The regional forest and border service is putting out a tender, and I want us in it. They need an electric flying-wing drone that patrols long stretches of forest and border and sends live video back, so a two-person crew can spot smoke, vehicles or lost people. It carries a camera and nothing else. Expect about 200 a year. They check every figure on a delivered aircraft, so tell me plainly where we fall short.

What they ask for: three hours in the air on one charge, at a cruise of at least 60 km/h. Take-off mass 3.5 kg, and no more than 1.8 m across. The camera has to look anywhere from straight down to the horizon ahead, and stay on the ground below while the aircraft banks 45 degrees. It flies in rain and snow, from -20 to 40 C. They already own elastic catapults: a steel ring of 5 mm wire, 30 mm inside, pulls straight ahead with up to 200 N. There's no runway, so it has to come down on rough grass or gravel with nothing set up on the ground. Taken apart, every piece must lie flat in a vehicle drawer of 1.0 by 0.8 m, and the crew must put it together and change the battery by hand, without tools.

We're a small airframe workshop. Everything is built by hand in batches, and we have no hard moulds and no stamping press, so the big shapes have to come off simple forms we can make ourselves.

## Design

**Three hours against 3.5 kg**

These two targets pull against each other, so I start there. A span of 1,600 mm stays well inside 1.8 m and gives about 0.57 m² of wing. I work with 4.0 kg, because I doubt that I can build lighter. At 70 km/h the dynamic pressure is 231 Pa, so the wing flies at a lift coefficient of 39 N / (231 Pa × 0.57 m²) = 0.30, which is comfortable. With a glide ratio of 12, drag is 3.3 N and takes 63 W. At 64 per cent through propeller, motor and controller that is 99 W, and the electronics add 16 W, without servos and gimbal motors. I plan on 115 W, to be measured in flight.

The battery is eighteen 21700 lithium-ion cells, six in series and three in parallel: 18 × 3.6 V × 5.5 Ah = 356 Wh, or 3.1 hours until empty. Two in parallel give 2.1 hours. Four would allow a reserve, but add 420 g of cells to an aircraft that is already heavy. I stay with three.

**A propeller that would touch the ground first**

A propeller in the nose would meet the ground first and turn in front of the camera. I put it behind, in a notch between the elevons. It is 300 mm across with 203 mm of pitch, so at 9,000 rpm it advances 110 km/h, enough to cruise at 70. The motor's peak of 0.55 N m takes about 29 A at 500 rpm per volt. The autopilot limits it to 30 A and the controller is good for 40 A.

The shaft lies 28 mm above the datum and the runners' soles 94 mm below it. An upright blade would therefore reach 28 mm below the soles. Deeper runners would cost drag for three hours to serve one landing, so the blades fold: the controller brakes the motor, and the airstream lays them back. A milled aluminium yoke carries them, on a slit collet that the nut draws into a cone.

Two runners of firm foam, 156 mm apart between centres, take the landing. Each has a foot ahead of the balance point and one behind it, with a bent polycarbonate shoe under each. Four soles of 35 × 20 mm, in foam that crushes at about 1 MPa, give way at 2.8 kN; whether the box above them holds that needs a drop test. They keep the camera window 20 mm off flat ground.

**The catapult's pull**

The hook is 2.66 mm stainless sheet, laser-cut and bent twice, so that the ring bears on a shank square to the belly. With the ring at the far end of the shank, 200 N × 12.8 mm on a section 16 mm wide gives about 136 MPa, against some 210 MPa at yield. Four M3 screws take the load into the plywood floor, astride the front bulkhead. At 4 kg the pull is 5 g, which drives a 1.36 kg battery backwards with 68 N. A foam pad against the middle bulkhead holds it, and thinning the pad moves the balance point aft.

**Wings that come off by hand**

A one-piece wing can't go in the drawer, so each wing slides onto two carbon tubes glued across the centre section. One tube would let the wing twist about it; two, 100 mm apart, fix its angle. The rear one is 892 mm long, close to what the drawer allows, and reaches the swept spar well outboard. In a 5 g pull-out the root sees about 26 N m. Shared by two 10 × 8 mm tubes that is 224 MPa. The rear sleeve fits more closely (0.1 mm of play against 0.5), and if its tube took everything it would see 450 MPa. I want a proof load on the first wings.

One thumb screw under the lid retains each wing, and a 16-contact connector mates as the wing slides home. The pod's flared leading edge is split 122 mm from the centreline, so the outer part leaves with the wing.

Moulded hollow wings would be lighter, but need the hard moulds we lack. I rout foam cores instead. Our stock foam is dense for a wing, so blind cells go into the underside, leaving 3 mm ribs and stringers. Glass cloth, 0.3 mm thick, closes both faces.

**Steering with two surfaces**

The elevons work together for pitch and against each other for roll; upturned tips give directional stability without a rudder. Each elevon has about 0.033 m². If the full dynamic pressure acts at mid-chord, the hinge moment at 70 km/h is 7.6 N × 27 mm = 0.21 N m. The servo gives 0.3 N m continuously and 0.88 at stall, and arm and horn are both 18 mm long, so the ratio is one to one. At 110 km/h the same sum gives 0.51 N m, which it can hold only briefly, so the autopilot must keep such dives short. At stall the 2 mm pushrod carries 49 N in mid-travel and 54 N at 25 degrees, and buckles at about 76 N over its 139 mm.

The hinge is fabric tape on top, with the elevon bevelled 32 degrees underneath for 25 degrees of travel. A carbon tube along each foam elevon carries the horn's torque to its ends. Software alone limits the travel.

**Pod, box and camera**

Loads meet in a box of 3 mm plywood, laser-cut with tabs that locate it while the glue sets. The pod around it keeps its shape and sheds water, and is backed by packers under the floor where the runners and the hook press on it: ASA sheet, vacuum-formed over plugs we can make ourselves, 1 mm thick. Servo brackets, frames, winglets and other awkward shapes are printed in PA12, which needs no tool at 200 aircraft a year.

The camera hangs under the deck on four rubber dampers, with direct-drive motors for roll (50 degrees each way) and pitch (from 10 degrees aft of square to the belly to level ahead). Travel that ended at 45 degrees and at square would leave nothing for corrections in a full bank, and would stop the camera ahead of straight down whenever the aircraft flies nose-up. The camera turns within 30 mm of the point where the axes cross, and the window leaves it 33. It sits 7 mm to one side of the roll axis: 48 g × 7 mm offsets the 20 g pitch motor at 18 mm, and the arm leaves about 0.002 N m for a roll motor that holds 0.02. Its leads pass through the hollow motor shafts. A nose mounting would see ahead better, but there the camera would take the first knock.

Cooling air enters through four holes under the nose. The front bulkhead is closed low down, so rain drops out and drains ahead of it. Video and radio units sit in the wing roots under covers, and the transmitter has a blower.

**Building and servicing**

The box comes first, then boards, motor and gimbal, then belly and shell. The wings are finished separately, with their servos centred, before they slide on. Battery, plug, lid and propeller come last. The lid hooks in at the front, is held by four magnets, and lifts from a finger well. A servo comes out from above with its two posts once its cover is peeled off, two screws are out and the pushrod is unclipped from the horn.

**Against the tender**

- Three hours: missed. Emptying the battery gives 3.1 h only without servos and gimbal motors, and 4 W for them uses up the margin. With a fifth in reserve it is 2.5 h at most, and less in the cold. A fourth cell in parallel would give about 3.0 h, again without them (380 Wh at 125 W, to be measured with them running), but at 4.4 kg before cables with the stock foam, and the boards beside the pack would have to make room: would the service rather have the hours or the lower mass?
- At least 60 km/h: designed for 70; to be tested.
- 3.5 kg: missed. I estimate 4.0 kg before cables, largely because of the dense foam. The cores need a lighter foam, but that alone won't do: they weigh 0.51 kg, and at 30 kg/m³ instead of 150 they would save 0.41 kg, which leaves 3.6 kg before cables. Whether such a foam is strong enough, and where the other 0.1 kg and the weight of the cables can be saved, has to be worked out.
- 1.8 m across: met, 1.6 m.
- Camera: missed at the horizon ahead. It looks straight down with the aircraft up to 10 degrees nose-up, and its roll runs 5 degrees past a 45-degree bank. It reaches the horizon, but the lens then sits level with the launch hook, which hides about 6 degrees of the view, down to 4 degrees below the horizon, and a runner enters from about 17 degrees to the side. The bent hook must give way to a straight one, leaning aft, that folds flat after launch on a hinge sized for 200 N. That hinge, and the spring that folds it, have to be worked out. The lens must also see less than 34 degrees across, or the runners' front feet must be reshaped.
- Live video: range to be tested.
- Rain, snow, -20 to 40 C: to be tested. The servos are rated to -20 C, but the motor has no seal, and the pylon's two cooling slots open upward. Before release the motor needs sealed bearings and the slots need hoods.
- Catapult, 200 N: to be tested, on the folding hook and the plywood floor under its screws. The fixed hook would take it, at 136 MPa.
- Grass and gravel: to be tested. It depends on the blades having folded.
- Drawer: met. The centre section is 892 mm wide with its tubes and about 590 mm long with the blades folded, and a wing is about 700 × 706 mm.
- No tools: met, with the wings fitted before the battery.
- 200 a year: no piece needs a hard mould; labour hours not costed.

One more trade-off: the battery's protection board cuts off charging only, so in flight only its 60 A fuse can disconnect the cells. The autopilot throttles back on low voltage. Cells drained too far can catch fire at the next charge, so the board also refuses to charge any pack with a cell below its maker's limit.

I haven't drawn the lighter foam, the folding hook or the hoods over the cooling slots yet, nor chosen a motor with sealed bearings or settled the lens's angle of view. All of these hold up release for delivery.

design.py (build123d, millimetres) builds the pieces and their assembly, and ends with product, the parts list, where each made piece names the folder of its shop programs. Its other words: bodies: what moves as one, the first standing still; joins: how the copies of a body hold; joints: a tree, each at 0 in the pose drawn; stops: copies that meet at the end of a range; loops: pins that close a linkage; cables: drawn only; order: each copy with the way it comes from, and how far; show: about six seconds of the product at work; yearly: how many are made in a year; spec: the ratings, loads, sizes and flows of such a product; drives: what moves each axis; balances: it walks, flies, swims or balances. Part 1 of 4:

FILE: design.py
"""Electric flying-wing reconnaissance drone: plug-in foam wings on a carbon frame, a formed pod, a folding pusher propeller, two elevons and a camera gimbal.

The airframe's origin is the middle of the nose: x to the right, y aft, z up.
"""
import functools
import math
from bisect import bisect

from build123d import *


PLY = 3
PLAY, PRINT_PLAY = 0.2, 0.3  # of glued slots and seats: cut, and printed
BOND = 0.03  # film of glue under what is laid on the wing

# Wing
ROOT_X = 100  # joint between centre section and wing
TIP_X = 759  # joint between wing and winglet
LE_ROOT, LE_SWEEP = 27, 30
HINGE_X, HINGE_Y, HINGE_Z, HINGE_SWEEP = 172, 447, 8, 19  # inner end of the elevon's hinge
HINGE_T, HINGE_GAP = 12, 1  # thickness of the wing at the hinge
ELEVON_CHORD, TE_T = 54, 2
TOP_SLOPE = 5  # of the flat rear of the reflexed section
FLAT = 40  # the section is flat from this far ahead of the hinge
DROOP = 6  # of the tip's leading edge: the washout
NOSE_POLE = {1: (19, 11), -1: (-16, -8)}  # upper and lower skin, at root and tip: fullness of the nose
CREST_POLE = {1: (54, 23), -1: (-23, -11)}  # and of the crest
CREST_AT, SHOULDER_AT = 0.22, 0.62  # along the curved part of the chord
NOTCH_Y = 407  # of the propeller's notch at the root
BAND_W, BAND_T, BAND_FROM, BAND_L = 52, 0.3, 195, 645  # leading-edge band
SKIN_T = 0.3
SKIN_Z = {1: HINGE_Z - SKIN_T, -1: HINGE_Z - HINGE_T}  # where each skin is trimmed
WEB_X, WEB, WEB_R = (205, 296, 372, 448, 536, 610, 682), 3, 6.5  # ribs and stringers of foam between the core's cells
CORE_CELL, CORE_ROOF = 36, 0.6  # pitch of the stringers, and the foam over a cell's lowest corner
LAND, NOSE_LAND, TAIL_LAND = 2.5, 16, 12  # foam left beside a pocket, and along both edges
TIP_TAPE_X, TIP_TAPE_Y = (745, 778), (486, 622)  # over the joint of wing and winglet

# Carbon frame
FRAME_Z = -2
SPAR_D, SPAR_X, SPAR_Y, SPAR_SWEEP, SPAR_L = 10, 120, 154, 27, 732  # it ends in the winglet
SLEEVE_D, JOINER_D, TUBE_WALL = 12, 10, 1
JOINER_PLAY, JIG_PLAY = (0.5, 0.1), 0.1  # the rear sleeve locates the wing, and the front one takes up the pitch of the ribs' jig-drilled holes
JOINER_Y = (236, 336)
SLEEVE_SHORT = 27  # a sleeve ends this far short of the spar's axis
KNUCKLE_L, KNUCKLE_WALL = 24, 1
KNUCKLE_R = SLEEVE_D / 2 + KNUCKLE_WALL + PLAY  # of its pocket
BOOM_D, BOOM_X, BOOM_Z, BOOM_END = 8, 23.5, 18, 396
RETAINER_Y, RETAINER_Z, RETAINER_D, RETAINER_NUT_D, RETAINER_SHANK = 112, 4, 4, 6, 36  # its knob lies under the hatch
PASSAGE_Y, PASSAGE_W, PASSAGE_H = 264, 30, 11  # for the connector that mates as each wing slides home
ROOT_SOCKET_L, ROOT_PLUG_L, ROOT_NOSE = 10, 8, (24, 6, 6)
RIB_SLOTS = ((84, 5, 32, 28), (147, 7, 46, 36), (196, 6, 44, 36), (304, 2.5, 38, 21), (374, 1.5, 42, 11))  # lightening: y, z, length, height
TIP_RIB_SLOTS = ((446, -2, 38, 14), (535, 2, 80, 17), (625, 2, 44, 8))

# Elevon, hinge tape and linkage; s runs along the hinge, p aft from it
ELEVON_BEVEL, ELEVON_END_GAP, ELEVON_END_RAKE = 32, 3, 4
ELEVON_TRAVEL = 25
ELEVON_X = (174, TIP_X - PLY - ELEVON_END_GAP)
TAPE_T, TAPE_FRONT, TAPE_REAR, TAB_L, TAB_W = 0.3, 19, 15, (13, 8), 24
TABS = {-1: ((43, 120, 243, 334, 362, 390, 425, 455, 526), (83, 162, 292, 365, 490, 567)),  # left wing: on the elevon, on the wing
        1: ((38, 120, 243, 329, 451, 531), (78, 161, 288, 361, 495, 574))}
LINK_S, LINK_R = 260, 18  # plane of the pushrod; radius of servo arm and horn
HORN_T, HORN_FOOT, HORN_FLOOR, HORN_SLOT_W = 2, (6, 26), -8.7, 2.4  # its foot goes round the torque tube
TORQUE_D, TORQUE_WALL, TORQUE_S, TORQUE_P, TORQUE_Z = 6, 0.5, (20, 600), 11, -4.3  # under the hinge tape
ROD_D, PIN_D, CLEVIS_L, CLEVIS_THREAD, CLEVIS_W = 2, 1.6, 22, 7, 5.4
SERVO_P = -139  # the output's axis
SERVO_L, SERVO_W, SERVO_H, SERVO_AXIS = 40.8, 20.2, 25.4, 10.2  # standard low-profile case
SERVO_EARS, SERVO_EAR_T, SERVO_HOLES, SERVO_EAR_DOWN = 54, 2.5, (48, 10), 8
SERVO_TOP = -6  # of the case, from the pushrod's plane
SERVO_MID = SERVO_L / 2 - SERVO_AXIS
SERVO_BASE_T, POST_W, POST_L, POST_LUG, POST_LUG_T, POST_BOSS_H = 1.4, 6.8, 9, 8.4, 3, 6  # the servo lifts out with its two posts
SERVO_FLOOR = HINGE_Z - SERVO_W / 2 - PLAY - SERVO_BASE_T
SERVO_POCKET = (-37, 8, 56)  # from and to along s, and length
SERVO_COVER = (-46, 22, 64)
COVER_T = 0.9
LEAD_SLOT_W, LEAD_SLOT_Z = 9, 2.5  # for the leads under the skin
LEAD_HOLE = ((216, 312), (238, 312))  # in each bay's floor
SERVO_SLOT = (LEAD_HOLE[1], (430, 388))
ANTENNA_SLOT = (LEAD_HOLE[1], (323, 256))
WELL_W, WELL_Z = 7, 7  # where leads come up through the left skin
ANTENNA_WELL = ((308, 250), (332, 258))
FIN_WELL = ((353, 376), (354, 394))
SENSOR_WELL = ((530, 385), (470, 330))
STATIC_LINE, STATIC_D, STATIC_H = ((541, 397), (541, 520)), 8, 9  # from the airspeed sensor to its static port under the wing

# Root bays: centre, size and width of the rim
BAYS = {-1: ((200, 267), (140, 132), 10), 1: ((205, 269), (156, 154), 19)}
BLOWER, BLOWER_AT, OUTLET_AT, DUCT_D = (25, 25, 7), (60, 36), (-10, -56), 16  # cooling air comes and goes under the right bay
BAY_TURN, BAY_R, BAY_Z, BAY_WALL, BAY_LEDGE, BAY_COVER_T = 4, 6, 7.5, 0.85, 4, 0.65
PULL_TAB_AT, PULL_TAB = (273, 341), 9  # of tape, by the left bay
VIDEO_AERIAL, VIDEO_AERIAL_D, VIDEO_AERIAL_FOOT, AERIAL_HOLE = ((225, 202), (174, 169)), 2.4, (4, 10), (234, 205)  # at the right bay's front rim

# Fittings on the left wing
PATCH = ((608, 405), (601, 430), (573, 441), (497, 402), (463, 371), (478, 328), (596, 383))
PATCH_STEP, PATCH_RIDGE, PATCH_STUD = ((466, 370), (479, 334), (495, 341), (480, 378)), ((545, 397), (579, 417)), (595, 411)
SENSOR, SENSOR_POCKET = (24, 18, 8), (36, 26)  # of airspeed
PITOT_AT, PITOT_Z, PITOT_D = (536, 390), WELL_Z + SENSOR[2], 6
DIPOLE_X, DIPOLE_Y, DIPOLE_D = 321, (238, 318, 352), (7, 10)
STUB_AT, STUB_D, STUB_L, STUB_RAKE, STUB_FOOT = ANTENNA_WELL[0], 17, 42, 48, 22
FIN_AT, FIN_TURN = (354, 394), -5
WHISKER, WHISKER_D = ((355, 412), (378, 490)), 2.4
FIN = ((-32, 3, 3), (-24, 7, 10), (-10, 9, 16), (5, 8.5, 18), (20, 6.5, 14), (32, 3.5, 6))  # along, half width, height

# Winglet rows: run, x, z, cant, leading edge, trailing edge, share of the tip's thickness
WINGLET = ((0, 759, 0, 0, 407, 706, 1), (13, 772, 0, 6, 423, 712, 0.9), (26, 785, 3, 26, 447, 719, 0.68), (40, 794, 13, 60, 478, 725, 0.42),
           (57, 797, 30, 86, 523, 728, 0.22), (77, 798, 50, 89, 590, 729, 0.16), (97, 798.5, 70, 90, 668, 730, 0.12), (109, 799, 82, 90, 718, 730, 0.08))
WINGLET_WALL, WINGLET_HOLLOW = 1, 72
DIMPLE_RUN, DIMPLE_AT, DIMPLE = 50, 0.96, (14, 70, 0.7)  # the oval in its inner face: radius across, half length and depth of the body that dents it
PEG_D, PEG_Y, PEG_BOSS = 7, 590, 7

# Pod: each line is (y, x) in plan
POD_HALF, POD_L, NOSE_X = 216, 405, 84
POD_EDGE = ((88, 216), (121, 189), (157, 170), (197, 157), (262, 143), (337, 130), (392, 120), (420, 110))
POD_FOOT = {1: ((20, 126), (94, 126), (170, 121), (235, 111), (288, 96), (352, 72), (420, 46)),
            -1: ((20, 126), (170, 122), (300, 114), (420, 96))}
POD_RIDGE = {1: ((0, 84), (82, 85), (164, 82), (248, 73), (311, 62), (362, 50), (420, 34)),
             -1: ((0, 84), (82, 96), (300, 94), (420, 76))}
LID_EDGE = ((0, 71), (81, 70), (163, 67), (242, 62), (310, 54))
HUMP = (0, 28, 34, 54, 3)  # poles of the spine's height above the wing
CROWN = 2.5
CUFF, CUFF_W = 14, 7  # the pod's leading edge stands ahead of the wing's
CUFF_X, CUFF_END = 122, 190  # outside this seam the cuff is part of the wing, and comes off with it
CUFF_PADS = (((138, 112), (172, 112), (166, 134), (138, 134)), ((136, 180), (146, 180), (146, 186), (136, 186)))  # where it is bonded, above and below
POD_WALL, POD_GAP, POD_SEAM = 1, 0.6, 0.5
LAP_X, LAP_H, LINING = 114, 6, 1.1  # the strip behind the nose's seam
BELLY_Z, BELLY_FLAT = -27, (0.2, 0.9)  # inside of the keel, and its flat share of the chord
BELLY_OUTSIDE = BELLY_Z - POD_WALL
LID_Y, LID_R, LID_GAP = (9, 302), 6, 0.5
FINGER_W, FINGER_Y, FINGER_Z = 22, (292, 320), 38  # the well from which a fingertip lifts the lid's rear edge
TONGUE_W, TONGUE_ROWS, TONGUE_DOWN, TONGUE_T = 24, (2.85, 3.75, 4.8), 2.9, 1.4  # hooks under the front ledge: tip, step and heel
LID_TOE = 2.1  # the row on which its front edge tips
SEAL, SEAL_T = (1, 4), 1.5  # from and to, inside the lid's edge, and its free thickness, which the lid squeezes
INLETS, INLET_D = [(side * x, 18) for x in (62, 78) for side in (-1, 1)], 12  # for cooling air, under the nose
DRAINS, DRAIN_D = [(side * 30, y) for y in (46, 346) for side in (-1, 1)], 4
RUNNER_X, RUNNER_T, RUNNER_Y, RUNNER_Z = 78, 20, (46, 350), -94  # two runners take the landing, 20 deeper than the camera window
SOLE_Y, SOLE_L, RAMP, ARCH_Z, HEEL = (111, 326), 35, 45, -38, 28  # the camera looks sideways through the arch between their feet
SHOE_T, SHOE_R, SHOE_TOE = 1, 3, 22
PACKER_X, PACKER_W, PACKER_T, PACKER_NOTCH = 77, 18, 2, 8  # between belly and floor, over each runner and out to the floor's edge
LEDGE_IN, LEDGE_OUT, LEDGE_T = 8, 6, 1.9  # hatch frame
MAGNET_D, MAGNET_H, MAGNET_LEAD = 8, 3, 2.6
MAGNETS = ((57, 8), (50, 15))  # x, and the row of the pod

# Plywood box
BULKHEAD_Y = (60, 224, 343)
BULKHEAD_TOP = ((38, 86), (38, 80), (26, 56))  # height and half width
FLOOR_Z, FLOOR_X, FLOOR_Y = -22, 86, (34, 352)
FLOOR_WINDOWS = ((0, 131, 46, 56), (0, 203, 44, 30), (-54, 183, 20, 52), (54, 93, 20, 22), (58, 275, 14, 84), (-56, 248, 16, 32), (-52, 47, 52, 14), (52, 47, 52, 14))  # lightening
EAR_Y, EAR_L, EAR_R = SOLE_Y[0] + SOLE_L / 2, 48, 4  # over each runner's front foot the floor reaches under a foot of the centre rib
DECK_Z, DECK_X, DECK_END = BOOM_Z + BOOM_D / 2, 42, 318
TENON_W, RIB_TENON_Z, FLOOR_TENON_X = 14, 2, 40
NOSE_BLOCK, NOSE_BLOCK_W = ((8, -6), (22, -22), (41, -22), (41, 18), (20, 18), (8, 8)), 90
SHELF_W, SHELF_END, SOCKET_Y, SOCKET_SCREWS = 36, 204, 213, (-12.5, 12.5)  # the deck's tongue holds the battery's socket under the hatch
BLOCK, BLOCK_H, KEY, KEY_DOWN = 12, 14, 5, 10  # screw blocks, keyed into the bulkheads
INSERT_D, INSERT_L, M3_CLEAR, M2_CLEAR = 4, 4, 3.4, 2.4
LUG_X, LUG_Z, LUG_T = 49, BULKHEAD_TOP[0][0], 2.5
SHELL_SCREW_Y = (BULKHEAD_Y[0] - BLOCK / 2, BULKHEAD_Y[1] + PLY + BLOCK / 2)
BELLY_SCREWS = [(side * 58, y) for y in (BULKHEAD_Y[0] + PLY + BLOCK / 2, BULKHEAD_Y[2] - BLOCK / 2) for side in (-1, 1)]
HOOK_Y, HOOK_HOLES = BULKHEAD_Y[0] + PLY / 2, [(x, y) for x in (-8, 8) for y in (-10, 10)]  # bolted through the floor, astride the front bulkhead
HOOK_SCREWS, SUNK_D = [(x, HOOK_Y + y) for x, y in HOOK_HOLES], 6.8
HOOK_T, HOOK_PLATE, HOOK_ROOT, HOOK_W, HOOK_L, HOOK_R = 2.66, (24, 28), 17, 16, 10, 3
HOOK_SHANK, HOOK_BENDS = 8, (90, 80)  # the catapult's ring pulls on a shank that stands square to the belly, and leaves aft along the finger

# Motor and propeller
THRUST_Z = 28
PYLON_Y, PYLON_W, PYLON_WALL, PYLON_R = (303, 402), 38, 1.5, 6
PYLON_Z, PYLON_TOP, PYLON_END = 10, (52, 46.5), 7
CHEEK_X, CHEEK_Y, CHEEK_TOP, VENT = 30, 334, (43, 31), (23.5, 4.5, 46)
PYLON_SCREW, FIREWALL_T, MOTOR_VENT_R = 14.5, 3, 11.5
ESC, ESC_AT, MOTOR_PLUG = (24, 42, 9), (-66, 290), (20, 7, 7)  # on the floor, where the motor's plug is reached
MOTOR_Y = PYLON_Y[1] + FIREWALL_T
MOTOR_D, MOTOR_L, MOTOR_BASE, MOTOR_SHAFT, MOTOR_SHAFT_L, MOTOR_STATOR = 31, 43, 5, 5, 15, (25, 26)
MOTOR_HOLES = ((9.5, 0), (-9.5, 0), (0, 12.5), (0, -12.5))  # M3 on 19 and 25
COLLET_Y, COLLET_L, COLLET_D, COLLET_CONE, COLLET_CONE_L, COLLET_SLIT, COLLET_SLIT_L = 449, 27, 8, 11, 7, 0.8, 11
COLLET_KEY, COLLET_KEY_L = 3, 5  # hexagon socket, which holds it while the lock nut is run home
CONE_D, CONE_Y, CONE_L = 15, 1, 7
YOKE_T, YOKE_W, PIVOT_R, PIVOT_D, BLADE_ROOT = 8, 13, 21, 3.1, 8  # 42 between the pivots, roots 8 wide on M3
YOKE_Y = COLLET_Y + CONE_Y + CONE_L + YOKE_T / 2
PROP_D, PROP_PITCH = 300, 203
BLADE = ((32, 9, 6.5, 9), (40, 15, 4, 11.5), (52, 21, 3, 12), (70, 22, 2.5, 12), (95, 20, 2, 12), (120, 15, 1.5, 12), (140, 10, 1.1, 12), (150, 5, 0.8, 12))  # radius, chord, thickness, lead

# Camera gimbal
GIMBAL_Y, GIMBAL_Z = 274, -39
GM_D, GM_L, GM_BASE, GM_BORE, GM_HOLES = 23, 14, 4, 5, 6.5  # gimbal motor: M2 holes on a 13 circle
CAMERA, CAMERA_X, CAMERA_TOP, LENS_D, LENS_L, CAMERA_HOLES = 28, -7, 16, 20, 12, 10
CRADLE_T, CRADLE_TOP_T, SHEET_T, SHEET_R = 4, 2, 1.9, 2
PITCH_MOTOR_X = CAMERA_X + CAMERA / 2 + PLAY + CRADLE_T
ARM_X, ARM_Y, ARM_W = PITCH_MOTOR_X + GM_L, 30, 24
BASE_Y = ARM_Y + SHEET_T + GM_L
DAMPER_D, DAMPER_L, DAMPER_X, DAMPER_Y = 9, 12, 33, (-22, 32)
BASE_Z = DECK_Z - DAMPER_L - GIMBAL_Z
WINDOW_R, WINDOW_L, WINDOW_T, WINDOW_FLANGE, WINDOW_DRAIN = 40, 18, 1, 8, 2
WINDOW_DROP, WINDOW_DRAFT = 6.5, 4  # of the dome's centre under its flange, and of the skirt between them

# Battery, six rows in series of three cells
CELL_D, CELL_L, CELL_PITCH, CELL_ROWS, CELL_COLUMNS = 21, 70, 22.5, 6, 3
CELL_BORE = 21.4  # for 21700 cells, which measure up to 21.3
RING_D, RING_T = (11.5, 20.5), 0.3  # keeps the strips off the can's shoulder at each plus end
PACK_COVER_T = 0.5
HOLDER_H, HOLDER_PAD, HOLDER_PAD_H, HOLDER_RIM = 6, 11, 1.5, 1
BUS_W, BUS_T = 10, 0.3
PACK_W, PACK_L, PACK_H = CELL_COLUMNS * CELL_PITCH + HOLDER_RIM, CELL_ROWS * CELL_PITCH + HOLDER_RIM, CELL_L + 2 * (HOLDER_PAD_H + PACK_COVER_T)
PACK_Y = BULKHEAD_Y[0] + PLY + PACK_L / 2
STRAP_W, STRAP_T, STRAP_Y = 16, 1, (PACK_Y - 41, PACK_Y + 41)
PAD = (56, 14)  # holds the pack forward, and is thinned to move the balance point aft

# Boards
PCB_T, STANDOFF_H = 1.6, 8
POWER_AT, POWER_SIZE, POWER_HOLES = (-64, 159), (48, 124), (36, 116)
XT60, XT60_H, XT60_GRIP, SOCKET_FLANGE, SOCKET_UP = (15.6, 8.2), 15, 0.04, (33, 12, 3), 9
XT60_Y, XT60_PITCH, XT60_PIN, LEAD_PAD = (40, 8), 7.2, 4.3, 3  # the battery's leads and the speed controller's socket, on the power board
POWER_PLUGS = ((18, -14), (18, -33), (18, -45), (-18.5, 1.5))  # autopilot, video, gimbal, servo regulator
REGULATOR, REGULATOR_AT = (42, 18, 9), (-62, 86)
FILTER_PLUGS = ((-21, -2), (-12, -9), (14, -9))  # supply, on four poles; encoder and transmitter, on two
AUTOPILOT_Y, AUTOPILOT_HOLES, GEL_D = 262, 30.5, 7  # on four gel mounts
ARMING_AT, ARMING_Z, ARMING_D, ARMING_L, ARMING_SHELF = (27, 51), 24, 8, 11, 18  # in the nose, under the lid
ARMING_LEAD = (42, -8)  # its way through the front bulkhead
GIMBAL_DRIVER_AT = (62, 178)
FILTER_AT, FILTER_SIZE, FILTER_HOLES, BOSS_H = (-28, 38), (56, 32), (49, 25), 4.2  # this and the next from the middle of their bay
ENCODER_AT, TRANSMITTER_AT, RECEIVER_AT, RADIO_AT = (-40, -14), (28, -16), (26, -10), (-32, -12)
TRANSMITTER, RECEIVER, RADIO, ENCODER = (40, 68, 9), (58, 88, 8.5), (44, 76, 8), (32, 44, 4)
BAY_UNITS = {-1: ((RECEIVER_AT, RECEIVER), (RADIO_AT, RADIO)), 1: ((ENCODER_AT, ENCODER), (TRANSMITTER_AT, TRANSMITTER))}
UNIT_LAND = 6  # of the bay's floor under each unit's edge, for its tape


def sin(degrees):
    return math.sin(math.radians(degrees))


def cos(degrees):
    return math.cos(math.radians(degrees))


def tan(degrees):
    return math.tan(math.radians(degrees))


def bezier(poles, t):
    while len(poles) > 1:
        poles = [a * (1 - t) + b * t for a, b in zip(poles, poles[1:])]
    return poles[0]


def through(rows, s, column=1):
    """The value at s of a smooth curve through the rows, which never overshoots them."""
    at, values = [r[0] for r in rows], [r[column] for r in rows]
    rates = [(v - u) / (b - a) for a, b, u, v in zip(at, at[1:], values, values[1:])]
    slopes = [rates[0], *(2 * p * q / (p + q) if p * q > 0 else 0 for p, q in zip(rates, rates[1:])), rates[-1]]
    if s <= at[0] or s >= at[-1]:
        return values[0 if s <= at[0] else -1]
    k = bisect(at, s) - 1
    step = at[k + 1] - at[k]
    return bezier([values[k], values[k] + slopes[k] * step / 3, values[k + 1] - slopes[k + 1] * step / 3, values[k + 1]], (s - at[k]) / step)


def handed(part, side):
    """The right-hand part, or its mirror image for the left."""
    return part if side > 0 else mirror(part, Plane.YZ)


def prism(sketch, low=-100, high=150):
    return Solid.extrude(sketch.face().translate((0, 0, low)), (0, 0, high - low))


def flat(corners):
    with BuildSketch() as plan:
        Polygon(*corners, align=None)
    return plan.sketch


# The wing's surface. skin: 1 the upper, -1 the lower

HINGE = Pos(HINGE_X, HINGE_Y, 0) * Rot(0, 0, HINGE_SWEEP)
BOTTOM_RISE = (HINGE_T - TE_T) / ELEVON_CHORD - tan(TOP_SLOPE)


def leading_edge(x):
    return LE_ROOT + (x - ROOT_X) * tan(LE_SWEEP)


def hinge_line(x):
    return HINGE_Y + (x - HINGE_X) * tan(HINGE_SWEEP)


def spar_line(y):
    return SPAR_X + (y - SPAR_Y) / tan(SPAR_SWEEP)


def rear_height(p, skin):
    """Height of the flat rear of the section over the hinge, p behind it."""
    return -p * tan(TOP_SLOPE) if skin > 0 else p * BOTTOM_RISE - HINGE_T


def rear_point(x, p, skin):
    return Vector(x, hinge_line(x) + p / cos(HINGE_SWEEP), HINGE_Z + rear_height(p, skin))


def wing_poles(x, skin, inset=0):
    """Of the section at x, from the nose to where the flat begins; inset lies under the wing's surface."""
    share = (x - ROOT_X) / (TIP_X - ROOT_X)
    nose = Vector(x, leading_edge(x), -DROOP * (x - POD_HALF) / (TIP_X - POD_HALF))
    end = rear_point(x, -FLAT, skin)
    chord = end.Y - nose.Y
    aft, sunk = Vector(0, inset / cos(LE_SWEEP), 0), Vector(0, 0, -skin * inset)
    return [nose + aft, nose + Vector(0, 0, bezier(NOSE_POLE[skin], share)) + aft + sunk, Vector(x, nose.Y + CREST_AT * chord, bezier(CREST_POLE[skin], share)) + sunk,
            rear_point(x, -FLAT - (1 - SHOULDER_AT) * chord * cos(HINGE_SWEEP), skin) + sunk, end + sunk]


def wing_point(x, t, skin, inset=0):
    """t runs from 0 at the leading edge to 1 where the flat begins, and on along the flat."""
    poles = wing_poles(x, skin, inset)
    return bezier(poles, t) if t <= 1 else poles[4] + (poles[4] - poles[3]) * (4 * (t - 1))


def wing_normal(x, t, skin):
    along = wing_point(x + 1, t, skin) - wing_point(x, t, skin)
    aft = wing_point(x, t + 1e-5, skin) - wing_point(x, t, skin)
    return along.cross(aft).normalized() * skin


def wing_share(x, y):
    low, high = 0, 2
    for _ in range(30):
        mid = (low + high) / 2
        low, high = (mid, high) if wing_point(x, mid, 1).Y < y else (low, mid)
    return low


def wing_height(x, y, skin=1):
    return wing_point(x, wing_share(x, y), skin).Z


def foil(upper, lower):
    """A section from each skin's five poles and the end of its flat."""
    return Wire([Edge.make_bezier(*upper[:5]), Edge.make_line(*upper[4:]), Edge.make_line(upper[5], lower[5]), Edge.make_line(lower[5], lower[4]), Edge.make_bezier(*lower[4::-1])])


def wing_section(x, inset, to):
    return foil(*(wing_poles(x, skin, inset) + [rear_point(x, to, skin) - Vector(0, 0, skin * inset)] for skin in (1, -1)))


def wing_body(inset=0, beyond=0):
    """Between the root rib and the tip rib, inset under the wing's surface."""
    return Solid.make_loft([wing_section(x, inset, min(beyond, 0.1) - HINGE_GAP / 2) for x in (ROOT_X + PLY - beyond, TIP_X - PLY + beyond)], ruled=True)


def wing_layer(low, high, skin=1):
    """What lies between two heights over the wing's skin."""
    wires = []
    for x in (ROOT_X, TIP_X):
        over, under = (Edge.make_bezier(*wing_poles(x, skin)).trim(0.06, 1).translate((0, 0, skin * z)) for z in (high, low))
        wires.append(Wire([over, Edge.make_line(over @ 1, under @ 1), under, Edge.make_line(under @ 0, over @ 0)]))
    return Solid.make_loft(wires, ruled=True)


def on_wing(x, y, skin=1):
    """A place on the skin, z pointing out of it."""
    t = wing_share(x, y)
    return Plane(wing_point(x, t, skin), z_dir=wing_normal(x, t, skin)).location


# The pod's surface. skin: 1 the shell, -1 the belly

POD_ROWS, POD_PAST = 24, 15
POD_BLENDS = ((0.05, 0.3), (0.4, 0.05), (0.1, 0.16), (0.26, 0.13))  # how far each corner's round runs outward and inward


def pod_point(x, u, skin, cuff=CUFF):
    """On the wing's skin, at the share u of the pod's length; the cuff draws it forward at the leading edge."""
    poles = wing_poles(x, skin)
    reach = 1 + (POD_L + POD_PAST - poles[4].Y) / (4 * (poles[4].Y - poles[3].Y))
    fade = max(0, 1 - (u / 0.45) ** 2) ** 2
    return wing_point(x, u * reach, skin) - Vector(0, cuff * fade, poles[0].Z * fade)


def on_line(line, u, skin, inside=0, cuff=CUFF):
    x = line[0][1]
    for _ in range(14):
        x = through(line, pod_point(x, u, skin, cuff).Y) - inside
    return pod_point(x, u, skin, cuff)


def keel_depth(u, wing_z):
    front, rear = BELLY_FLAT
    depth = BELLY_Z + POD_GAP
    if u < front:
        return depth * (1 - (1 - u / front) ** 2.5)
    ramp = max(0, (u - rear) / (1 - rear))
    return depth + (wing_z - 1 - depth) * ramp ** 2 * (3 - 2 * ramp)


@functools.cache
def pod_corners(u, skin):
    """Half a cross-section, from the middle outward: crown, ridge, foot of the shoulder, cuff, rim, and the wing beyond."""
    nose = pod_point(NOSE_X, u, skin)
    z = nose.Z + bezier(HUMP, u) if skin > 0 else keel_depth(u, nose.Z)
    crown = CROWN * 4 * u * (1 - u) if skin > 0 else 0
    rim = on_line(POD_EDGE, u, skin, 2, 0)
    return [Vector(0, nose.Y, z + crown), Vector(through(POD_RIDGE[skin], nose.Y), nose.Y, z), on_line(POD_FOOT[skin], u, skin),
            pod_point(rim.X - CUFF_W, u, skin), rim, pod_point(POD_HALF + POD_PAST, u, skin, 0)]


def pod_row(u, skin, lift):
    """A cross-section, lift outside the shell's inner face, with its corners rounded."""
    whole = lambda v: [Vector(-p.X, p.Y, p.Z) for p in pod_corners(v, skin)[:0:-1]] + pod_corners(v, skin)
    points, ahead = whole(u), whole(u + 1e-4)
    corners = []
    for k, p in enumerate(points):
        normals = [(b - a).cross(ahead[k] - p).normalized() * skin for a, b in zip(points[max(k - 1, 0):k + 1], points[max(k - 1, 0) + 1:k + 2])]
        q = p + (normals[0] + normals[-1]) * ((lift + POD_GAP) / (1 + normals[0].dot(normals[-1])))
        corners.append(Vector(q.X if len(normals) > 1 else p.X, POD_L + POD_PAST if u == 1 else q.Y, 0 if u == 0 else q.Z))
    blends = [*POD_BLENDS, (0.6, 0.6), *(b[::-1] for b in POD_BLENDS[::-1])]
    edges, start = [], corners[0]
    for before, corner, after, (back, on) in zip(corners, corners[1:], corners[2:], blends):
        a, b = corner + (before - corner) * back, corner + (after - corner) * on
        edges += [Edge.make_line(start, a), Edge.make_bezier(a, corner, b)]
        start = b
    return edges + [Edge.make_line(start, corners[-1])]


@functools.cache
def pod_layer(skin, low, high):
    """What lies between two distances outside the inner face of the shell or the belly."""
    wires = []
    for k in range(POD_ROWS + 1):
        outer, inner = (pod_row(k / POD_ROWS, skin, lift) for lift in (high, low))
        wires.append(Wire([*outer, Edge.make_line(outer[-1] @ 1, inner[-1] @ 1), *inner[::-1], Edge.make_line(inner[0] @ 0, outer[0] @ 0)]))
    return Solid.make_loft(wires)


def plan_line(line, front, rear):
    return [(through(line, y), y) for y in (front + (rear - front) * k / 12 for k in range(13))]


def pod_plan():
    edge = plan_line(POD_EDGE, POD_EDGE[0][0], POD_L + 2)
    with BuildSketch() as plan:
        with BuildLine():
            Polyline((0, -POD_PAST), (POD_HALF, -POD_PAST), edge[0])
            Spline(*edge)
            Line(edge[-1], (0, POD_L - 1))
            mirror(about=Plane.YZ)
        make_face()
    return plan.sketch


def lid_plan(grow=0):
    front, rear = LID_Y[0] - grow, LID_Y[1] + grow
    edge = [(through(LID_EDGE, y) + grow, y) for y in (front, (front + rear) / 2, rear)]
    with BuildSketch() as plan:
        with BuildLine():
            for side in (1, -1):
                ThreePointArc(*[(side * x, y) for x, y in edge])
            for x, y in (edge[0], edge[-1]):
                Line((-x, y), (x, y))
        make_face()
        fillet(plan.vertices(), max(LID_R + grow, 3))
    return plan.sketch


# Pod

def pylon_gap():
    with BuildSketch() as plan:
        with Locations((0, POD_L)):
            Rectangle(PYLON_W + 2 * LID_GAP, 2 * (POD_L - LID_Y[1] + LID_R))
            RectangleRounded(2 * (CHEEK_X + 1), 2 * (POD_L - CHEEK_Y + 2), 5)
    return plan.sketch


def cuff_plan(grow=0):
    with BuildSketch() as plan:
        with Locations((CUFF_X - grow, CUFF_END + grow)):
            RectangleRounded(POD_HALF, 2 * CUFF_END, 5 + grow, align=(Align.MIN, Align.MAX))
    return plan.sketch


def shell_plan():
    with BuildSketch() as plan:
        add(pod_plan())
        add([cuff_plan(POD_SEAM), mirror(cuff_plan(POD_SEAM), Plane.YZ, mode=Mode.PRIVATE), lid_plan(LID_GAP), pylon_gap()], mode=Mode.SUBTRACT)
    return plan.sketch


def make_pod_shell():
    with BuildPart() as shell:
        add(pod_layer(1, 0, POD_WALL))
        add(prism(shell_plan(), POD_SEAM / 2), mode=Mode.INTERSECT)
    return shell.part


@functools.cache
def right_cuff():
    plan = prism(cuff_plan() & pod_plan())
    with BuildPart() as cuff:
        with BuildSketch(Plane.XY.offset(-POD_SEAM)):
            add((pod_layer(1, 0, POD_WALL) & plan).faces().sort_by(Axis.Z)[0])
            offset(amount=0.25)
            add(cuff_plan(), mode=Mode.INTERSECT)
        extrude(amount=2 * POD_SEAM)  # a bead runs on from the pod's seam
        for skin in (1, -1):
            add((pod_layer(skin, 0, POD_WALL) & plan).split(Plane.XY.offset(skin * POD_SEAM / 2), Keep.TOP if skin > 0 else Keep.BOTTOM))
            add([wing_layer(BOND, POD_GAP + 0.8 * POD_WALL, skin) & prism(flat(pad)) for pad in CUFF_PADS])
    return cuff.part


def make_left_cuff():
    return handed(right_cuff(), -1).fix()


def make_right_cuff():
    return right_cuff()


def make_nose_strip():
    with BuildPart() as strip:
        for skin in (1, -1):
            add(pod_layer(skin, -LINING, -BOND) & Solid.make_box(2 * LAP_X, BULKHEAD_Y[0], 2 * LAP_H, Plane((-LAP_X, -POD_PAST, -LAP_H))))
    return strip.part


def make_pod_lid():
    with BuildPart() as lid:
        add(pod_layer(1, 0, POD_WALL))
        add(prism(lid_plan()), mode=Mode.INTERSECT)
    return lid.part


def spine(row, down):
    """(y, z) on the middle line, so far under the lid."""
    edges = pod_row(row / POD_ROWS, 1, -down)
    return tuple(edges[len(edges) // 2] @ 0.5)[1:]


def make_lid_tongue():
    tip, step, heel = TONGUE_ROWS
    runs = ((step, heel, 2 * BOND), (heel, tip, TONGUE_DOWN + TONGUE_T), (tip, step, TONGUE_DOWN))
    with BuildPart() as tongue:
        with BuildSketch(Plane.YZ):
            with BuildLine():
                for (start, end, down), following in zip(runs, runs[1:] + runs[:1]):
                    Spline(*[spine(start + (end - start) * k / 4, down) for k in range(5)])
                    Line(spine(end, down), spine(end, following[2]))
            make_face()
        extrude(amount=TONGUE_W / 2, both=True)
    return tongue.part


def finger_plan(grow=0):
    with BuildSketch() as plan:
        with Locations((0, sum(FINGER_Y) / 2)):
            RectangleRounded(FINGER_W + 2 * grow, FINGER_Y[1] - FINGER_Y[0] + 2 * grow, 7 + grow)
    return plan.sketch


def make_lid_seal():
    with BuildPart() as seal:
        add(pod_layer(1, -LINING, SEAL_T - LINING))
        add(prism(lid_plan(-SEAL[0]) - lid_plan(-SEAL[1]) - finger_plan(2)), mode=Mode.INTERSECT)
    return seal.part


def window_plan(grow=0):
    with BuildSketch() as plan:
        with Locations((0, WINDOW_L / 2)):
            SlotCenterToCenter(WINDOW_L, 2 * (WINDOW_R + grow), rotation=90)
    return plan.sketch


def belly_plan():
    with BuildSketch() as plan:
        add(pod_plan())
        Rectangle(2 * (CUFF_X - POD_SEAM), 3 * POD_L, mode=Mode.INTERSECT)
        add(Pos(0, GIMBAL_Y) * window_plan(WINDOW_T + 2 * POD_SEAM), mode=Mode.SUBTRACT)
    return plan.sketch


def make_belly_shell():
    with BuildPart() as belly:
        add(pod_layer(-1, 0, POD_WALL))
        add(prism(belly_plan(), -100, -POD_SEAM / 2), mode=Mode.INTERSECT)
        with Locations(*BELLY_SCREWS, *HOOK_SCREWS):
            Hole(M3_CLEAR / 2 + PLAY)
        with Locations(*INLETS):
            Hole(INLET_D / 2)
        with Locations(*DRAINS):
            Hole(DRAIN_D / 2)
    return belly.part


SOLE_Z = RUNNER_Z + SHOE_T


def make_runner():
    front, rear = SOLE_Y
    arch = ((front + SOLE_L + HEEL, ARCH_Z), (rear - (ARCH_Z - SOLE_Z) / tan(RAMP), ARCH_Z))
    with BuildPart() as runner:
        with BuildSketch() as outline:
            Polygon((RUNNER_Y[0], BELLY_OUTSIDE), (front, SOLE_Z), (front + SOLE_L, SOLE_Z), *arch, (rear, SOLE_Z), (rear + SOLE_L, SOLE_Z), (RUNNER_Y[1], BELLY_OUTSIDE), align=None)
            for corners, radius in (([(y, SOLE_Z) for y in SOLE_Y], SHOE_R), (arch, 20)):
                fillet([outline.vertices().sort_by_distance((*at, 0))[0] for at in corners], radius)
        extrude(amount=RUNNER_T, dir=(0, 0, 1))
    return runner.part


SHOE_KNEE = SHOE_R * tan(RAMP / 2)


def make_runner_shoe():  # takes the wear
    with BuildPart() as shoe:
        Box(RUNNER_T, SOLE_L - SHOE_KNEE, SHOE_T, align=(Align.CENTER, Align.MAX, Align.MIN))
        revolve(shoe.faces().sort_by(Axis.Y)[-1], Axis((0, 0, SHOE_T + SHOE_R), (1, 0, 0)), RAMP)
        with Locations(Pos(0, 0, SHOE_T + SHOE_R) * Rot(RAMP, 0, 0) * Pos(0, 0, -SHOE_T - SHOE_R)):
            Box(RUNNER_T, SHOE_TOE, SHOE_T, align=(Align.CENTER, Align.MIN, Align.MIN))
    return shoe.part


def make_packer():
    with BuildPart() as packer:
        with BuildSketch():
            RectangleRounded(PACKER_W, RUNNER_Y[1] - RUNNER_Y[0] - 8, 4)
            with Locations((-PACKER_W / 2, POWER_AT[1] - sum(RUNNER_Y) / 2)):
                with GridLocations(1, POWER_HOLES[1], 1, 2):
                    SlotOverall(2 * PACKER_NOTCH, PACKER_NOTCH, mode=Mode.SUBTRACT)  # clears the screws of the power board's outer standoffs
        extrude(amount=PACKER_T)
    return packer.part


def magnet_seats():
    """Places on the lid's inner face, z pointing up through the lid."""
    def on_row(x, u):
        row = pod_row(u, 1, 0)
        a, b = row[len(row) // 2 + 1] @ 0, row[len(row) // 2 + 1] @ 1
        return a + (b - a) * ((x - a.X) / (b.X - a.X))

    seats = []
    for x, k in MAGNETS:
        at = on_row(x, k / POD_ROWS)
        out = (on_row(x + 1, k / POD_ROWS) - at).cross(on_row(x, k / POD_ROWS + 1e-3) - at)
        seats += [Plane((side * at.X, at.Y, at.Z), z_dir=(side * out.X, out.Y, out.Z)).location * Pos(0, 0, -BOND) for side in (-1, 1)]
    return seats


def make_hatch_frame():
    with BuildPart() as lugs:
        for y in SHELL_SCREW_Y:
            edge = through(LID_EDGE, y) - 1
            with BuildSketch(Plane.XZ.offset(-y)):
                Polygon((LUG_X - BLOCK / 2, LUG_Z), (edge, LUG_Z), (edge, 68), (edge - LUG_T, 68), (edge - LUG_T, LUG_Z + LUG_T), (LUG_X - BLOCK / 2, LUG_Z + LUG_T), align=None)
            extrude(amount=BLOCK / 2, both=True)
            with Locations((LUG_X, y)):
                Hole(M3_CLEAR / 2 + PLAY)
        mirror(about=Plane.YZ)
        for seat in magnet_seats():
            with Locations(seat * Pos(0, 0, -1)):
                Cylinder(MAGNET_D / 2 + 4, 2 * MAGNET_H + 0.2, align=(Align.CENTER, Align.CENTER, Align.MAX))
        add(prism(finger_plan(1), FINGER_Z - 1, 60))
        add(pod_layer(1, -1.2, 25), mode=Mode.SUBTRACT)
    with BuildPart() as frame:
        add(pod_layer(1, -LEDGE_T - 0.1, -0.1))
        add(prism(lid_plan(LEDGE_OUT), 6), mode=Mode.INTERSECT)
        extrude(lid_plan(-LEDGE_IN), amount=100, mode=Mode.SUBTRACT)
        with Locations((0, PYLON_Y[0] - PLAY, 0)):
            Box(PYLON_W + 2 * LID_GAP, 20, 100, align=(Align.CENTER, Align.MIN, Align.MIN), mode=Mode.SUBTRACT)
        add(lugs.part)
        add(prism(finger_plan(1), FINGER_Z, PYLON_TOP[0] - 1) & Solid.make_box(50, 50, 60, Plane((-25, PYLON_Y[0], 0))))
        add(prism(finger_plan(), FINGER_Z, 60), mode=Mode.SUBTRACT)
        add(make_lid_seal(), mode=Mode.SUBTRACT)
        for seat in magnet_seats():
            with Locations(seat * Pos(0, 0, 0.3)):
                Cone(MAGNET_D / 2 + 0.4, MAGNET_D / 2 + 0.4 + MAGNET_LEAD, MAGNET_H + 0.4, align=(Align.CENTER, Align.CENTER, Align.MAX), mode=Mode.SUBTRACT)  # leads the lid's magnet in
                Cylinder((MAGNET_D + PRINT_PLAY) / 2, 2 * MAGNET_H + 0.3, align=(Align.CENTER, Align.CENTER, Align.MAX), mode=Mode.SUBTRACT)
    return frame.part


def window_dome(radius):
    foot = -1 if radius == WINDOW_R else 0
    tangent = (radius * cos(WINDOW_DRAFT), WINDOW_DROP + radius * sin(WINDOW_DRAFT))
    with BuildPart() as dome:
        with BuildSketch(Plane.XZ) as half:
            with BuildLine():
                Polyline((0, WINDOW_DROP + radius), (0, foot), (tangent[0] + (tangent[1] - foot) * tan(WINDOW_DRAFT), foot), tangent)
                RadiusArc(tangent, (0, WINDOW_DROP + radius), -radius)
            make_face()
        revolve(axis=Axis((0, 0, 0), (0, 0, -1)), revolution_arc=180)
        extrude(dome.faces().sort_by(Axis.Y)[-1], amount=WINDOW_L / 2)
        mirror(about=Plane.XZ.offset(-WINDOW_L / 2))
    return dome.part


def make_camera_window():
    with BuildPart() as window:
        extrude(window_plan(WINDOW_FLANGE), amount=WINDOW_T)
        add(window_dome(WINDOW_R + WINDOW_T))
        add(window_dome(WINDOW_R), mode=Mode.SUBTRACT)
        with Locations((0, WINDOW_L)):
            Hole(WINDOW_DRAIN / 2)  # drain, behind the camera's view
    return window.part


def hook_plate():
    with BuildSketch() as plate:
        RectangleRounded(*HOOK_PLATE, 4)
        Rectangle(HOOK_W, HOOK_ROOT, align=(Align.CENTER, Align.MIN))
    return plate.sketch


def make_hook_doubler():
    with BuildPart() as doubler:
        with BuildSketch():
            RectangleRounded(HOOK_PLATE[0] + 12, HOOK_PLATE[1] + 6, 4)
            with Locations(*HOOK_HOLES):
                Circle(M3_CLEAR / 2, mode=Mode.SUBTRACT)
        extrude(amount=PACKER_T)
    return doubler.part


def make_launch_hook():
    heel = Pos(0, HOOK_ROOT, HOOK_T + HOOK_R)
    throat = heel * Rot(HOOK_BENDS[0], 0, 0) * Pos(0, HOOK_SHANK, -HOOK_T - 2 * HOOK_R)
    with BuildPart() as hook:
        extrude(hook_plate(), amount=HOOK_T)
        revolve(hook.faces().sort_by(Axis.Y)[-1], Axis(heel.position, (1, 0, 0)), HOOK_BENDS[0])
        extrude(hook.faces().sort_by(Axis.Z)[-1], amount=HOOK_SHANK)
        revolve(hook.faces().sort_by(Axis.Z)[-1], Axis(throat.position, (-1, 0, 0)), HOOK_BENDS[1])
        with BuildSketch(throat * Rot(-HOOK_BENDS[1], 0, 0) * Pos(0, 0, HOOK_R)):
            add(hook_finger())
        extrude(amount=HOOK_T)
        with Locations(*HOOK_HOLES):
            Hole(1.5)  # M3
    return hook.part


def hook_finger():
    with BuildSketch() as finger:
        Rectangle(HOOK_W, HOOK_L, align=(Align.CENTER, Align.MIN))
        fillet(finger.vertices().group_by(Axis.Y)[-1], 5)
    return finger.sketch


# Wings. Each is drawn as a right wing; side -1 mirrors it

def slot(line, width):
    a, b = (Vector(p) for p in line)
    with BuildSketch() as plan:
        with Locations(Pos((a + b) / 2)):
            SlotCenterToCenter((b - a).length, width, rotation=math.degrees(math.atan2(b.Y - a.Y, b.X - a.X)))
    return plan.sketch


def disc(at, d):
    with BuildSketch() as plan:
        with Locations(at):
            Circle(d / 2)
    return plan.sketch


def bay_place(side):
    return Pos(*BAYS[side][0]) * Rot(0, 0, BAY_TURN)


def bay_plan(side, inset=0, least_radius=2):
    with BuildSketch() as plan:
        with Locations(bay_place(side)):
            RectangleRounded(*(size - 2 * inset for size in BAYS[side][1]), max(BAY_R - inset, least_radius))
    return plan.sketch


def servo_plan(size, radius, grow=0):
    inner, outer, length = size
    with BuildSketch() as plan:
        with Locations(HINGE * Pos(LINK_S + (inner + outer) / 2, SERVO_P + SERVO_MID)):
            RectangleRounded(outer - inner + 2 * grow, length + 2 * grow, radius + grow)
    return plan.sketch


def sensor_plan(grow):
    with BuildSketch() as plan:
        with Locations(Pos(*PITOT_AT) * Rot(0, 0, SPAR_SWEEP)):
            RectangleRounded(*(size + 2 * grow for size in SENSOR_POCKET), 5 + grow)
    return plan.sketch


SPAR_LINE = ((SPAR_X, SPAR_Y), (SPAR_X + SPAR_L * cos(SPAR_SWEEP), SPAR_Y + SPAR_L * sin(SPAR_SWEEP)))
SLEEVE_LINES = [((ROOT_X - SLEEVE_D, y), (spar_line(y), y)) for y in JOINER_Y]
PASSAGE = ((ROOT_X - PASSAGE_W, PASSAGE_Y), (ROOT_X + 40, PASSAGE_Y))


def knuckle_plan(y, grow):
    reach = SLEEVE_SHORT + KNUCKLE_L + 1
    with BuildSketch() as plan:
        with Locations((spar_line(y), y)):
            Polygon((0, 0), (-reach, 0), (-reach, -reach * tan(SPAR_SWEEP)), align=None)
        offset(amount=KNUCKLE_R + grow)
    return plan.sketch


def seats(side, grow):
    """Pockets for the servo and the left wing's fittings, each with the height of its floor"""
    pockets = {"servo": (servo_plan(SERVO_POCKET, 5, grow), SERVO_FLOOR)}
    if side < 0:
        pockets |= {"airspeed sensor": (sensor_plan(grow), WELL_Z), "stub antenna": (disc(STUB_AT, STUB_D + PLAY + 2 * grow), WELL_Z)}
    return pockets


def openings(side, grow=0):
    """What is open in the upper skin, which turns down into it."""
    pockets = {"root bay": (bay_plan(side, -grow), BAY_Z), "passage to the pod": (slot(PASSAGE, PASSAGE_W + 2 * grow), BAY_Z), **seats(side, grow)}
    if side < 0:
        wells = {"sensor lead": (SENSOR_WELL, WELL_Z), "antenna leads": (ANTENNA_WELL, LEAD_SLOT_Z), "whisker lead": (FIN_WELL, LEAD_SLOT_Z)}
        pockets |= {name: (slot(line, WELL_W + 2 * grow), floor) for name, (line, floor) in wells.items()}
    return pockets


def upper_pockets(side):
    pockets = {**openings(side, SKIN_T + BOND), "servo lead": (slot(SERVO_SLOT, LEAD_SLOT_W), LEAD_SLOT_Z),
               "retainer's nut": (slot(((ROOT_X - 20, RETAINER_Y), (ROOT_X + PLY + 7, RETAINER_Y)), 14), RETAINER_Z - 7)}
    return pockets | ({"leads to the bay": (slot(ANTENNA_SLOT, 1.6 * LEAD_SLOT_W), LEAD_SLOT_Z)} if side < 0 else {})


def lower_pockets(grow=0):
    """What is sunk into the underside for the carbon frame, each with the height of its roof"""
    pockets = {"spar": (slot(SPAR_LINE, SPAR_D + PLAY + 2 * grow), FRAME_Z + SPAR_D / 2)}
    for name, line, y in zip(("front", "rear"), SLEEVE_LINES, JOINER_Y):
        pockets[f"{name} sleeve"] = (slot(line, SLEEVE_D + PLAY + 2 * grow), FRAME_Z + SLEEVE_D / 2)
        pockets[f"{name} knuckle"] = (knuckle_plan(y, grow + 0.3), FRAME_Z + KNUCKLE_R)
    return pockets


def ducts():
    """Inlet and outlet of the right bay's cooling air."""
    return [tuple((bay_place(1) * Pos(*at)).position)[:2] for at in (BLOWER_AT, OUTLET_AT)]


def underside_pockets(side):
    if side > 0:
        return lower_pockets() | {f"air {name}": (disc(at, DUCT_D + 2), BAY_Z + 1) for name, at in zip(("inlet", "outlet"), ducts())}
    return lower_pockets() | {"static tube": (slot(STATIC_LINE, STATIC_D + 3), 1), "sensor's static port": (disc(STATIC_LINE[0], STATIC_D + 3), WELL_Z + 1)}


def stringer_lines(inner, outer):
    """Between two ribs: evenly spaced ahead of the spar, and behind it."""
    spar = lambda x, way: SPAR_Y + (x - SPAR_X) * tan(SPAR_SWEEP) + way * (SPAR_D / 2 + LAND) / cos(SPAR_SWEEP)
    lines = []
    for ends in ([(leading_edge(x) + NOSE_LAND, spar(x, -1)) for x in (inner, outer)], [(spar(x, 1), hinge_line(x) - TAIL_LAND) for x in (inner, outer)]):
        count = round(sum(rear - front for front, rear in ends) / 2 / CORE_CELL)
        lines += [[(x, bezier(span, k / count)) for x, span in zip((inner, outer), ends)] for k in range(1, count)]
    return lines


@functools.cache
def core_cells(side):
    """The stock foam is five times as dense as a wing's, so blind cells are routed into the core's underside: each with the height of its roof"""
    ends = (ROOT_X + PLY + WEB + 1, TIP_X - PLY - WEB - 1)
    ribs = (ends[0], *WEB_X, ends[1])
    with BuildSketch() as field:
        Polygon(*[(x, leading_edge(x) + NOSE_LAND) for x in ends], *[(x, hinge_line(x) - TAIL_LAND) for x in ends[::-1]], align=None)
        with Locations(*[(x, 0) for x in WEB_X]):
            Rectangle(WEB, 2 * TIP_X, mode=Mode.SUBTRACT)
        for line in (line for bay in zip(ribs, ribs[1:]) for line in stringer_lines(*bay)):
            half = WEB / 2 * math.dist(*line) / (line[1][0] - line[0][0])
            Polygon(*[(x, y - half) for x, y in line], *[(x, y + half) for x, y in line[::-1]], align=None, mode=Mode.SUBTRACT)
        with Locations(Pos(*SPAR_LINE[0]) * Rot(0, 0, SPAR_SWEEP)):
            Rectangle(3 * SPAR_L, SPAR_D + PLAY + 2 * LAND + 0.2, mode=Mode.SUBTRACT)
        for plan in (notch_plan(TAIL_LAND), *(plan for plan, _ in [*lower_pockets(LAND).values(), *seats(side, LAND).values()])):
            add(plan, mode=Mode.SUBTRACT)
    cells = []
    for face in field.faces():
        if face.area / face.outer_wire().length > 0.66 * WEB_R:
            rim = face.outer_wire().offset_2d(-WEB_R).offset_2d(WEB_R)
            cells.append((Face(rim), round(min(wing_height(v.X, v.Y) for v in rim.vertices()) - SKIN_T - CORE_ROOF, 1)))
    return cells


def notch_plan(grow=0):
    with BuildSketch() as plan:
        Polygon((ROOT_X, NOTCH_Y - grow), (HINGE_X + 4, HINGE_Y + 2 - grow), (ROOT_X, HINGE_Y + 2), align=None)
    return plan.sketch


def wing_core(side):
    with BuildPart() as core:
        add(wing_body(SKIN_T + BOND))
        add([prism(notch_plan(SKIN_T + 0.1)), *(prism(plan, -50, roof) for plan, roof in core_cells(side))], mode=Mode.SUBTRACT)
        for plan, floor in upper_pockets(side).values():
            add(prism(plan, floor, 50), mode=Mode.SUBTRACT)
        for plan, roof in underside_pockets(side).values():
            add(prism(plan, -50, roof), mode=Mode.SUBTRACT)
    return handed(core.part, side)


def make_left_wing_core():
    return wing_core(-1)


def make_right_wing_core():
    return wing_core(1)

def skin_body(side, skin, inset, beyond=0):
    with BuildPart() as body:
        add(wing_body(inset, beyond))
        add(prism(notch_plan(inset)), mode=Mode.SUBTRACT)
        if skin > 0:
            for plan, _ in openings(side, inset).values():
                add(prism(plan), mode=Mode.SUBTRACT)
        else:
            for at, d in [(at, DUCT_D) for at in ducts()] if side > 0 else [(STATIC_LINE[1], STATIC_D + 0.1)]:
                add(prism(disc(at, d + 2 * inset)), mode=Mode.SUBTRACT)
    return body.part


def wing_skin(side, skin):
    with BuildPart() as cloth:
        add(skin_body(side, skin, 0))
        split(bisect_by=Plane.XY.offset(SKIN_Z[skin]), keep=Keep.TOP if skin > 0 else Keep.BOTTOM)
        add(skin_body(side, skin, SKIN_T, 2), mode=Mode.SUBTRACT)
    return handed(cloth.part, side)


def make_left_upper_skin():
    return wing_skin(-1, 1)


def make_right_upper_skin():
    return wing_skin(1, 1)


def make_left_lower_skin():
    return wing_skin(-1, -1)


def make_right_lower_skin():
    return wing_skin(1, -1)


BAND = Plane((BAND_FROM, leading_edge(BAND_FROM), 0), x_dir=(cos(LE_SWEEP), sin(LE_SWEEP), 0), z_dir=(sin(LE_SWEEP), -cos(LE_SWEEP), 0))


def wing_nose(grow, depth):
    """The wing's nose, grown all round, along x and with z pointing forward."""
    wires = []
    for x in (BAND_FROM - 50, TIP_X + 25):
        points = []
        for skin, t in [(-1, k / 30) for k in range(18, 0, -1)] + [(1, k / 30) for k in range(19)]:
            normal = wing_normal(x, t, skin)
            points.append(wing_point(x, t, skin) + Vector(0, normal.Y, normal.Z) * (grow / (1 - normal.X ** 2)))
        wires.append(Wire([Edge.make_spline(points, parameters=list(range(len(points)))), Edge.make_line(points[-1], points[0])]))
    nose = Solid.make_loft(wires, ruled=True).transform_shape(BAND.forward_transform)
    return nose & Solid.make_box(BAND_L + 2 * (depth - BAND_W), 100, depth + 10, Plane((BAND_W - depth, -50, -depth)))


def edge_band(side):
    with BuildPart() as band:
        add(wing_nose(BAND_T + BOND, BAND_W))
        add(wing_nose(BOND, BAND_W + 3), mode=Mode.SUBTRACT)
    return handed(band.part, side)


def make_left_edge_band():
    return edge_band(-1)


def make_right_edge_band():
    return edge_band(1)


def make_spar_knuckle():
    spar = Plane((0, 0, 0), x_dir=(0, 0, 1), z_dir=(-cos(SPAR_SWEEP), -sin(SPAR_SWEEP), 0))
    sleeve, far = Plane.ZY, SLEEVE_SHORT + KNUCKLE_L
    with BuildPart() as knuckle:
        for plane, d, length in ((sleeve, SLEEVE_D, KNUCKLE_L), (spar, SPAR_D, KNUCKLE_L + 4)):
            with BuildSketch(plane.offset(SLEEVE_SHORT)):
                Circle(d / 2 + KNUCKLE_WALL)
            extrude(amount=length)
        with BuildSketch():
            Polygon((-SLEEVE_SHORT - 1, 0), (-far + 1, 0), (-far + 3, (3 - far) * tan(SPAR_SWEEP)), (-SLEEVE_SHORT - 1, (-SLEEVE_SHORT - 1) * tan(SPAR_SWEEP)), align=None)
        extrude(amount=2, both=True)
        for plane, d, start in ((sleeve, SLEEVE_D, SLEEVE_SHORT - 1), (spar, SPAR_D, 0)):
            with BuildSketch(plane.offset(start)):
                Circle((d + PRINT_PLAY) / 2)
            extrude(amount=2 * far, mode=Mode.SUBTRACT)
    return knuckle.part


def rib_outline(x, to=-HINGE_GAP / 2):
    """The wing's section at x, laid flat: y along x, z along y."""
    return Face(foil(*([Vector(p.Y, p.Z) for p in wing_poles(x, skin) + [rear_point(x, to, skin)]] for skin in (1, -1))))


def rib_sketch(x, joiner_hole, screw_hole):
    with BuildSketch() as rib:
        add(rib_outline(x))
        split(bisect_by=Plane.YZ.offset(NOTCH_Y - 3), keep=Keep.BOTTOM)
        with Locations(*[(y, FRAME_Z) for y in JOINER_Y]):
            Circle(joiner_hole / 2, mode=Mode.SUBTRACT)
        with Locations((RETAINER_Y, RETAINER_Z)):
            Circle(screw_hole / 2, mode=Mode.SUBTRACT)
        with Locations((PASSAGE_Y, BAY_Z + PASSAGE_H / 2)):
            RectangleRounded(PASSAGE_W, PASSAGE_H, 3, mode=Mode.SUBTRACT)
        for y, z, *size in RIB_SLOTS:
            with Locations((y, z)):
                SlotOverall(*size, mode=Mode.SUBTRACT)
    return rib.sketch


def make_root_rib():
    with BuildPart() as rib:
        extrude(rib_sketch(ROOT_X + PLY, SLEEVE_D + JIG_PLAY, RETAINER_NUT_D + PLAY), amount=PLY, dir=(0, 0, 1))
    return rib.part


def make_tip_rib():
    with BuildPart() as rib:
        with BuildSketch():
            add(rib_outline(TIP_X - PLY / 2, ELEVON_CHORD))
            slant = PLY * tan(SPAR_SWEEP)  # the winglet goes on along the spar
            with Locations((PEG_Y + slant / 2, 2)):
                SlotCenterToCenter(slant, PEG_D + PRINT_PLAY, mode=Mode.SUBTRACT)
            with Locations((SPAR_Y + (TIP_X - PLY / 2 - SPAR_X) * tan(SPAR_SWEEP), FRAME_Z)):
                SlotOverall((SPAR_D + PLAY) / cos(SPAR_SWEEP) + slant, SPAR_D + PLAY, mode=Mode.SUBTRACT)
            for y, z, *size in TIP_RIB_SLOTS:
                with Locations((y, z)):
                    SlotOverall(*size, mode=Mode.SUBTRACT)  # lightening
        extrude(amount=PLY, dir=(0, 0, 1))
    return rib.part


def winglet_poles(run, skin, wall=0):
    x, z, cant, front, rear, share = (through(WINGLET, run, k) for k in range(1, 7))
    nose, tail = leading_edge(TIP_X), rear_point(TIP_X, ELEVON_CHORD, 1)
    end = ELEVON_CHORD * (HINGE_T - 3.2 * wall / share) / (HINGE_T - TE_T) if wall else ELEVON_CHORD  # the hollow ends where it is a wall wide
    poles = wing_poles(TIP_X, skin) + [rear_point(TIP_X, end, skin)]
    heights = [p.Z * share - skin * wall * (k > 0) for k, p in enumerate(poles)]
    heights[5] += 0 if wall else skin * (1 - share) * TE_T / 3
    along = [front + (p.Y - nose) * (rear - front) / (tail.Y - nose) + 9 * wall * (k < 3) for k, p in enumerate(poles)]
    return [Vector(x - h * sin(cant), y, z + h * cos(cant)) for y, h in zip(along, heights)]


def winglet_section(run, wall=0):
    return foil(*(winglet_poles(run, skin, wall) for skin in (1, -1)))


def dimple(grow):
    place = Pos(bezier(winglet_poles(DIMPLE_RUN, 1)[:5], DIMPLE_AT)) * Rot(0, -through(WINGLET, DIMPLE_RUN, 3), 0) * Rot(-TOP_SLOPE / 2, 0, 0)
    across, along, deep = DIMPLE
    with BuildPart() as oval:
        with BuildSketch(Pos(0, 0, across - deep)):
            Ellipse(across + grow, along + 3 * grow)
            split(bisect_by=Plane.YZ)
        revolve(axis=Axis((0, 0, across - deep), (0, 1, 0)))
    return place * oval.part


@functools.cache
def right_winglet():
    spar_end = Plane((*SPAR_LINE[1], FRAME_Z), x_dir=(0, 0, 1), z_dir=(cos(SPAR_SWEEP), sin(SPAR_SWEEP), 0)).location
    with BuildPart() as room:
        add(Solid.make_loft([winglet_section(1.2 + (WINGLET_HOLLOW - 1.2) * k / 10, WINGLET_WALL) for k in range(11)]))
        with Locations((TIP_X, PEG_Y, 2)):
            Box(2 * PEG_BOSS, PEG_D + 2, 60, mode=Mode.SUBTRACT)  # a rib behind the peg and one round the spar
        with Locations(spar_end * Pos(0, 0, 1.5)):
            Box(60, SPAR_D + 2.6, 30, align=(Align.CENTER, Align.CENTER, Align.MAX), mode=Mode.SUBTRACT)
        add(dimple(WINGLET_WALL), mode=Mode.SUBTRACT)
    with BuildPart() as tip:
        add(Solid.make_loft([winglet_section(WINGLET[-1][0] * k / 16) for k in range(17)]))
        add([room.part, dimple(0)], mode=Mode.SUBTRACT)
        with BuildSketch(Plane.YZ.offset(TIP_X + 0.5)):
            with Locations((PEG_Y, 2)):
                Circle(PEG_D / 2)
        extrude(amount=-PLY - 0.3)
        chamfer(tip.edges().group_by(Axis.X)[0], 0.5)
        with Locations(spar_end * Pos(0, 0, 0.3)):
            Cylinder((SPAR_D + PRINT_PLAY) / 2, 30, align=(Align.CENTER, Align.CENTER, Align.MAX), mode=Mode.SUBTRACT)
        with BuildSketch(Plane.YZ.offset(TIP_X - 1)):
            for y, z, length, height in TIP_RIB_SLOTS[:2]:
                with Locations((y, z)):
                    SlotOverall(length, height - 2)  # the powder runs out here
        extrude(amount=4, mode=Mode.SUBTRACT)
    return tip.part


def make_left_winglet():
    return handed(right_winglet(), -1)


def make_right_winglet():
    return right_winglet()
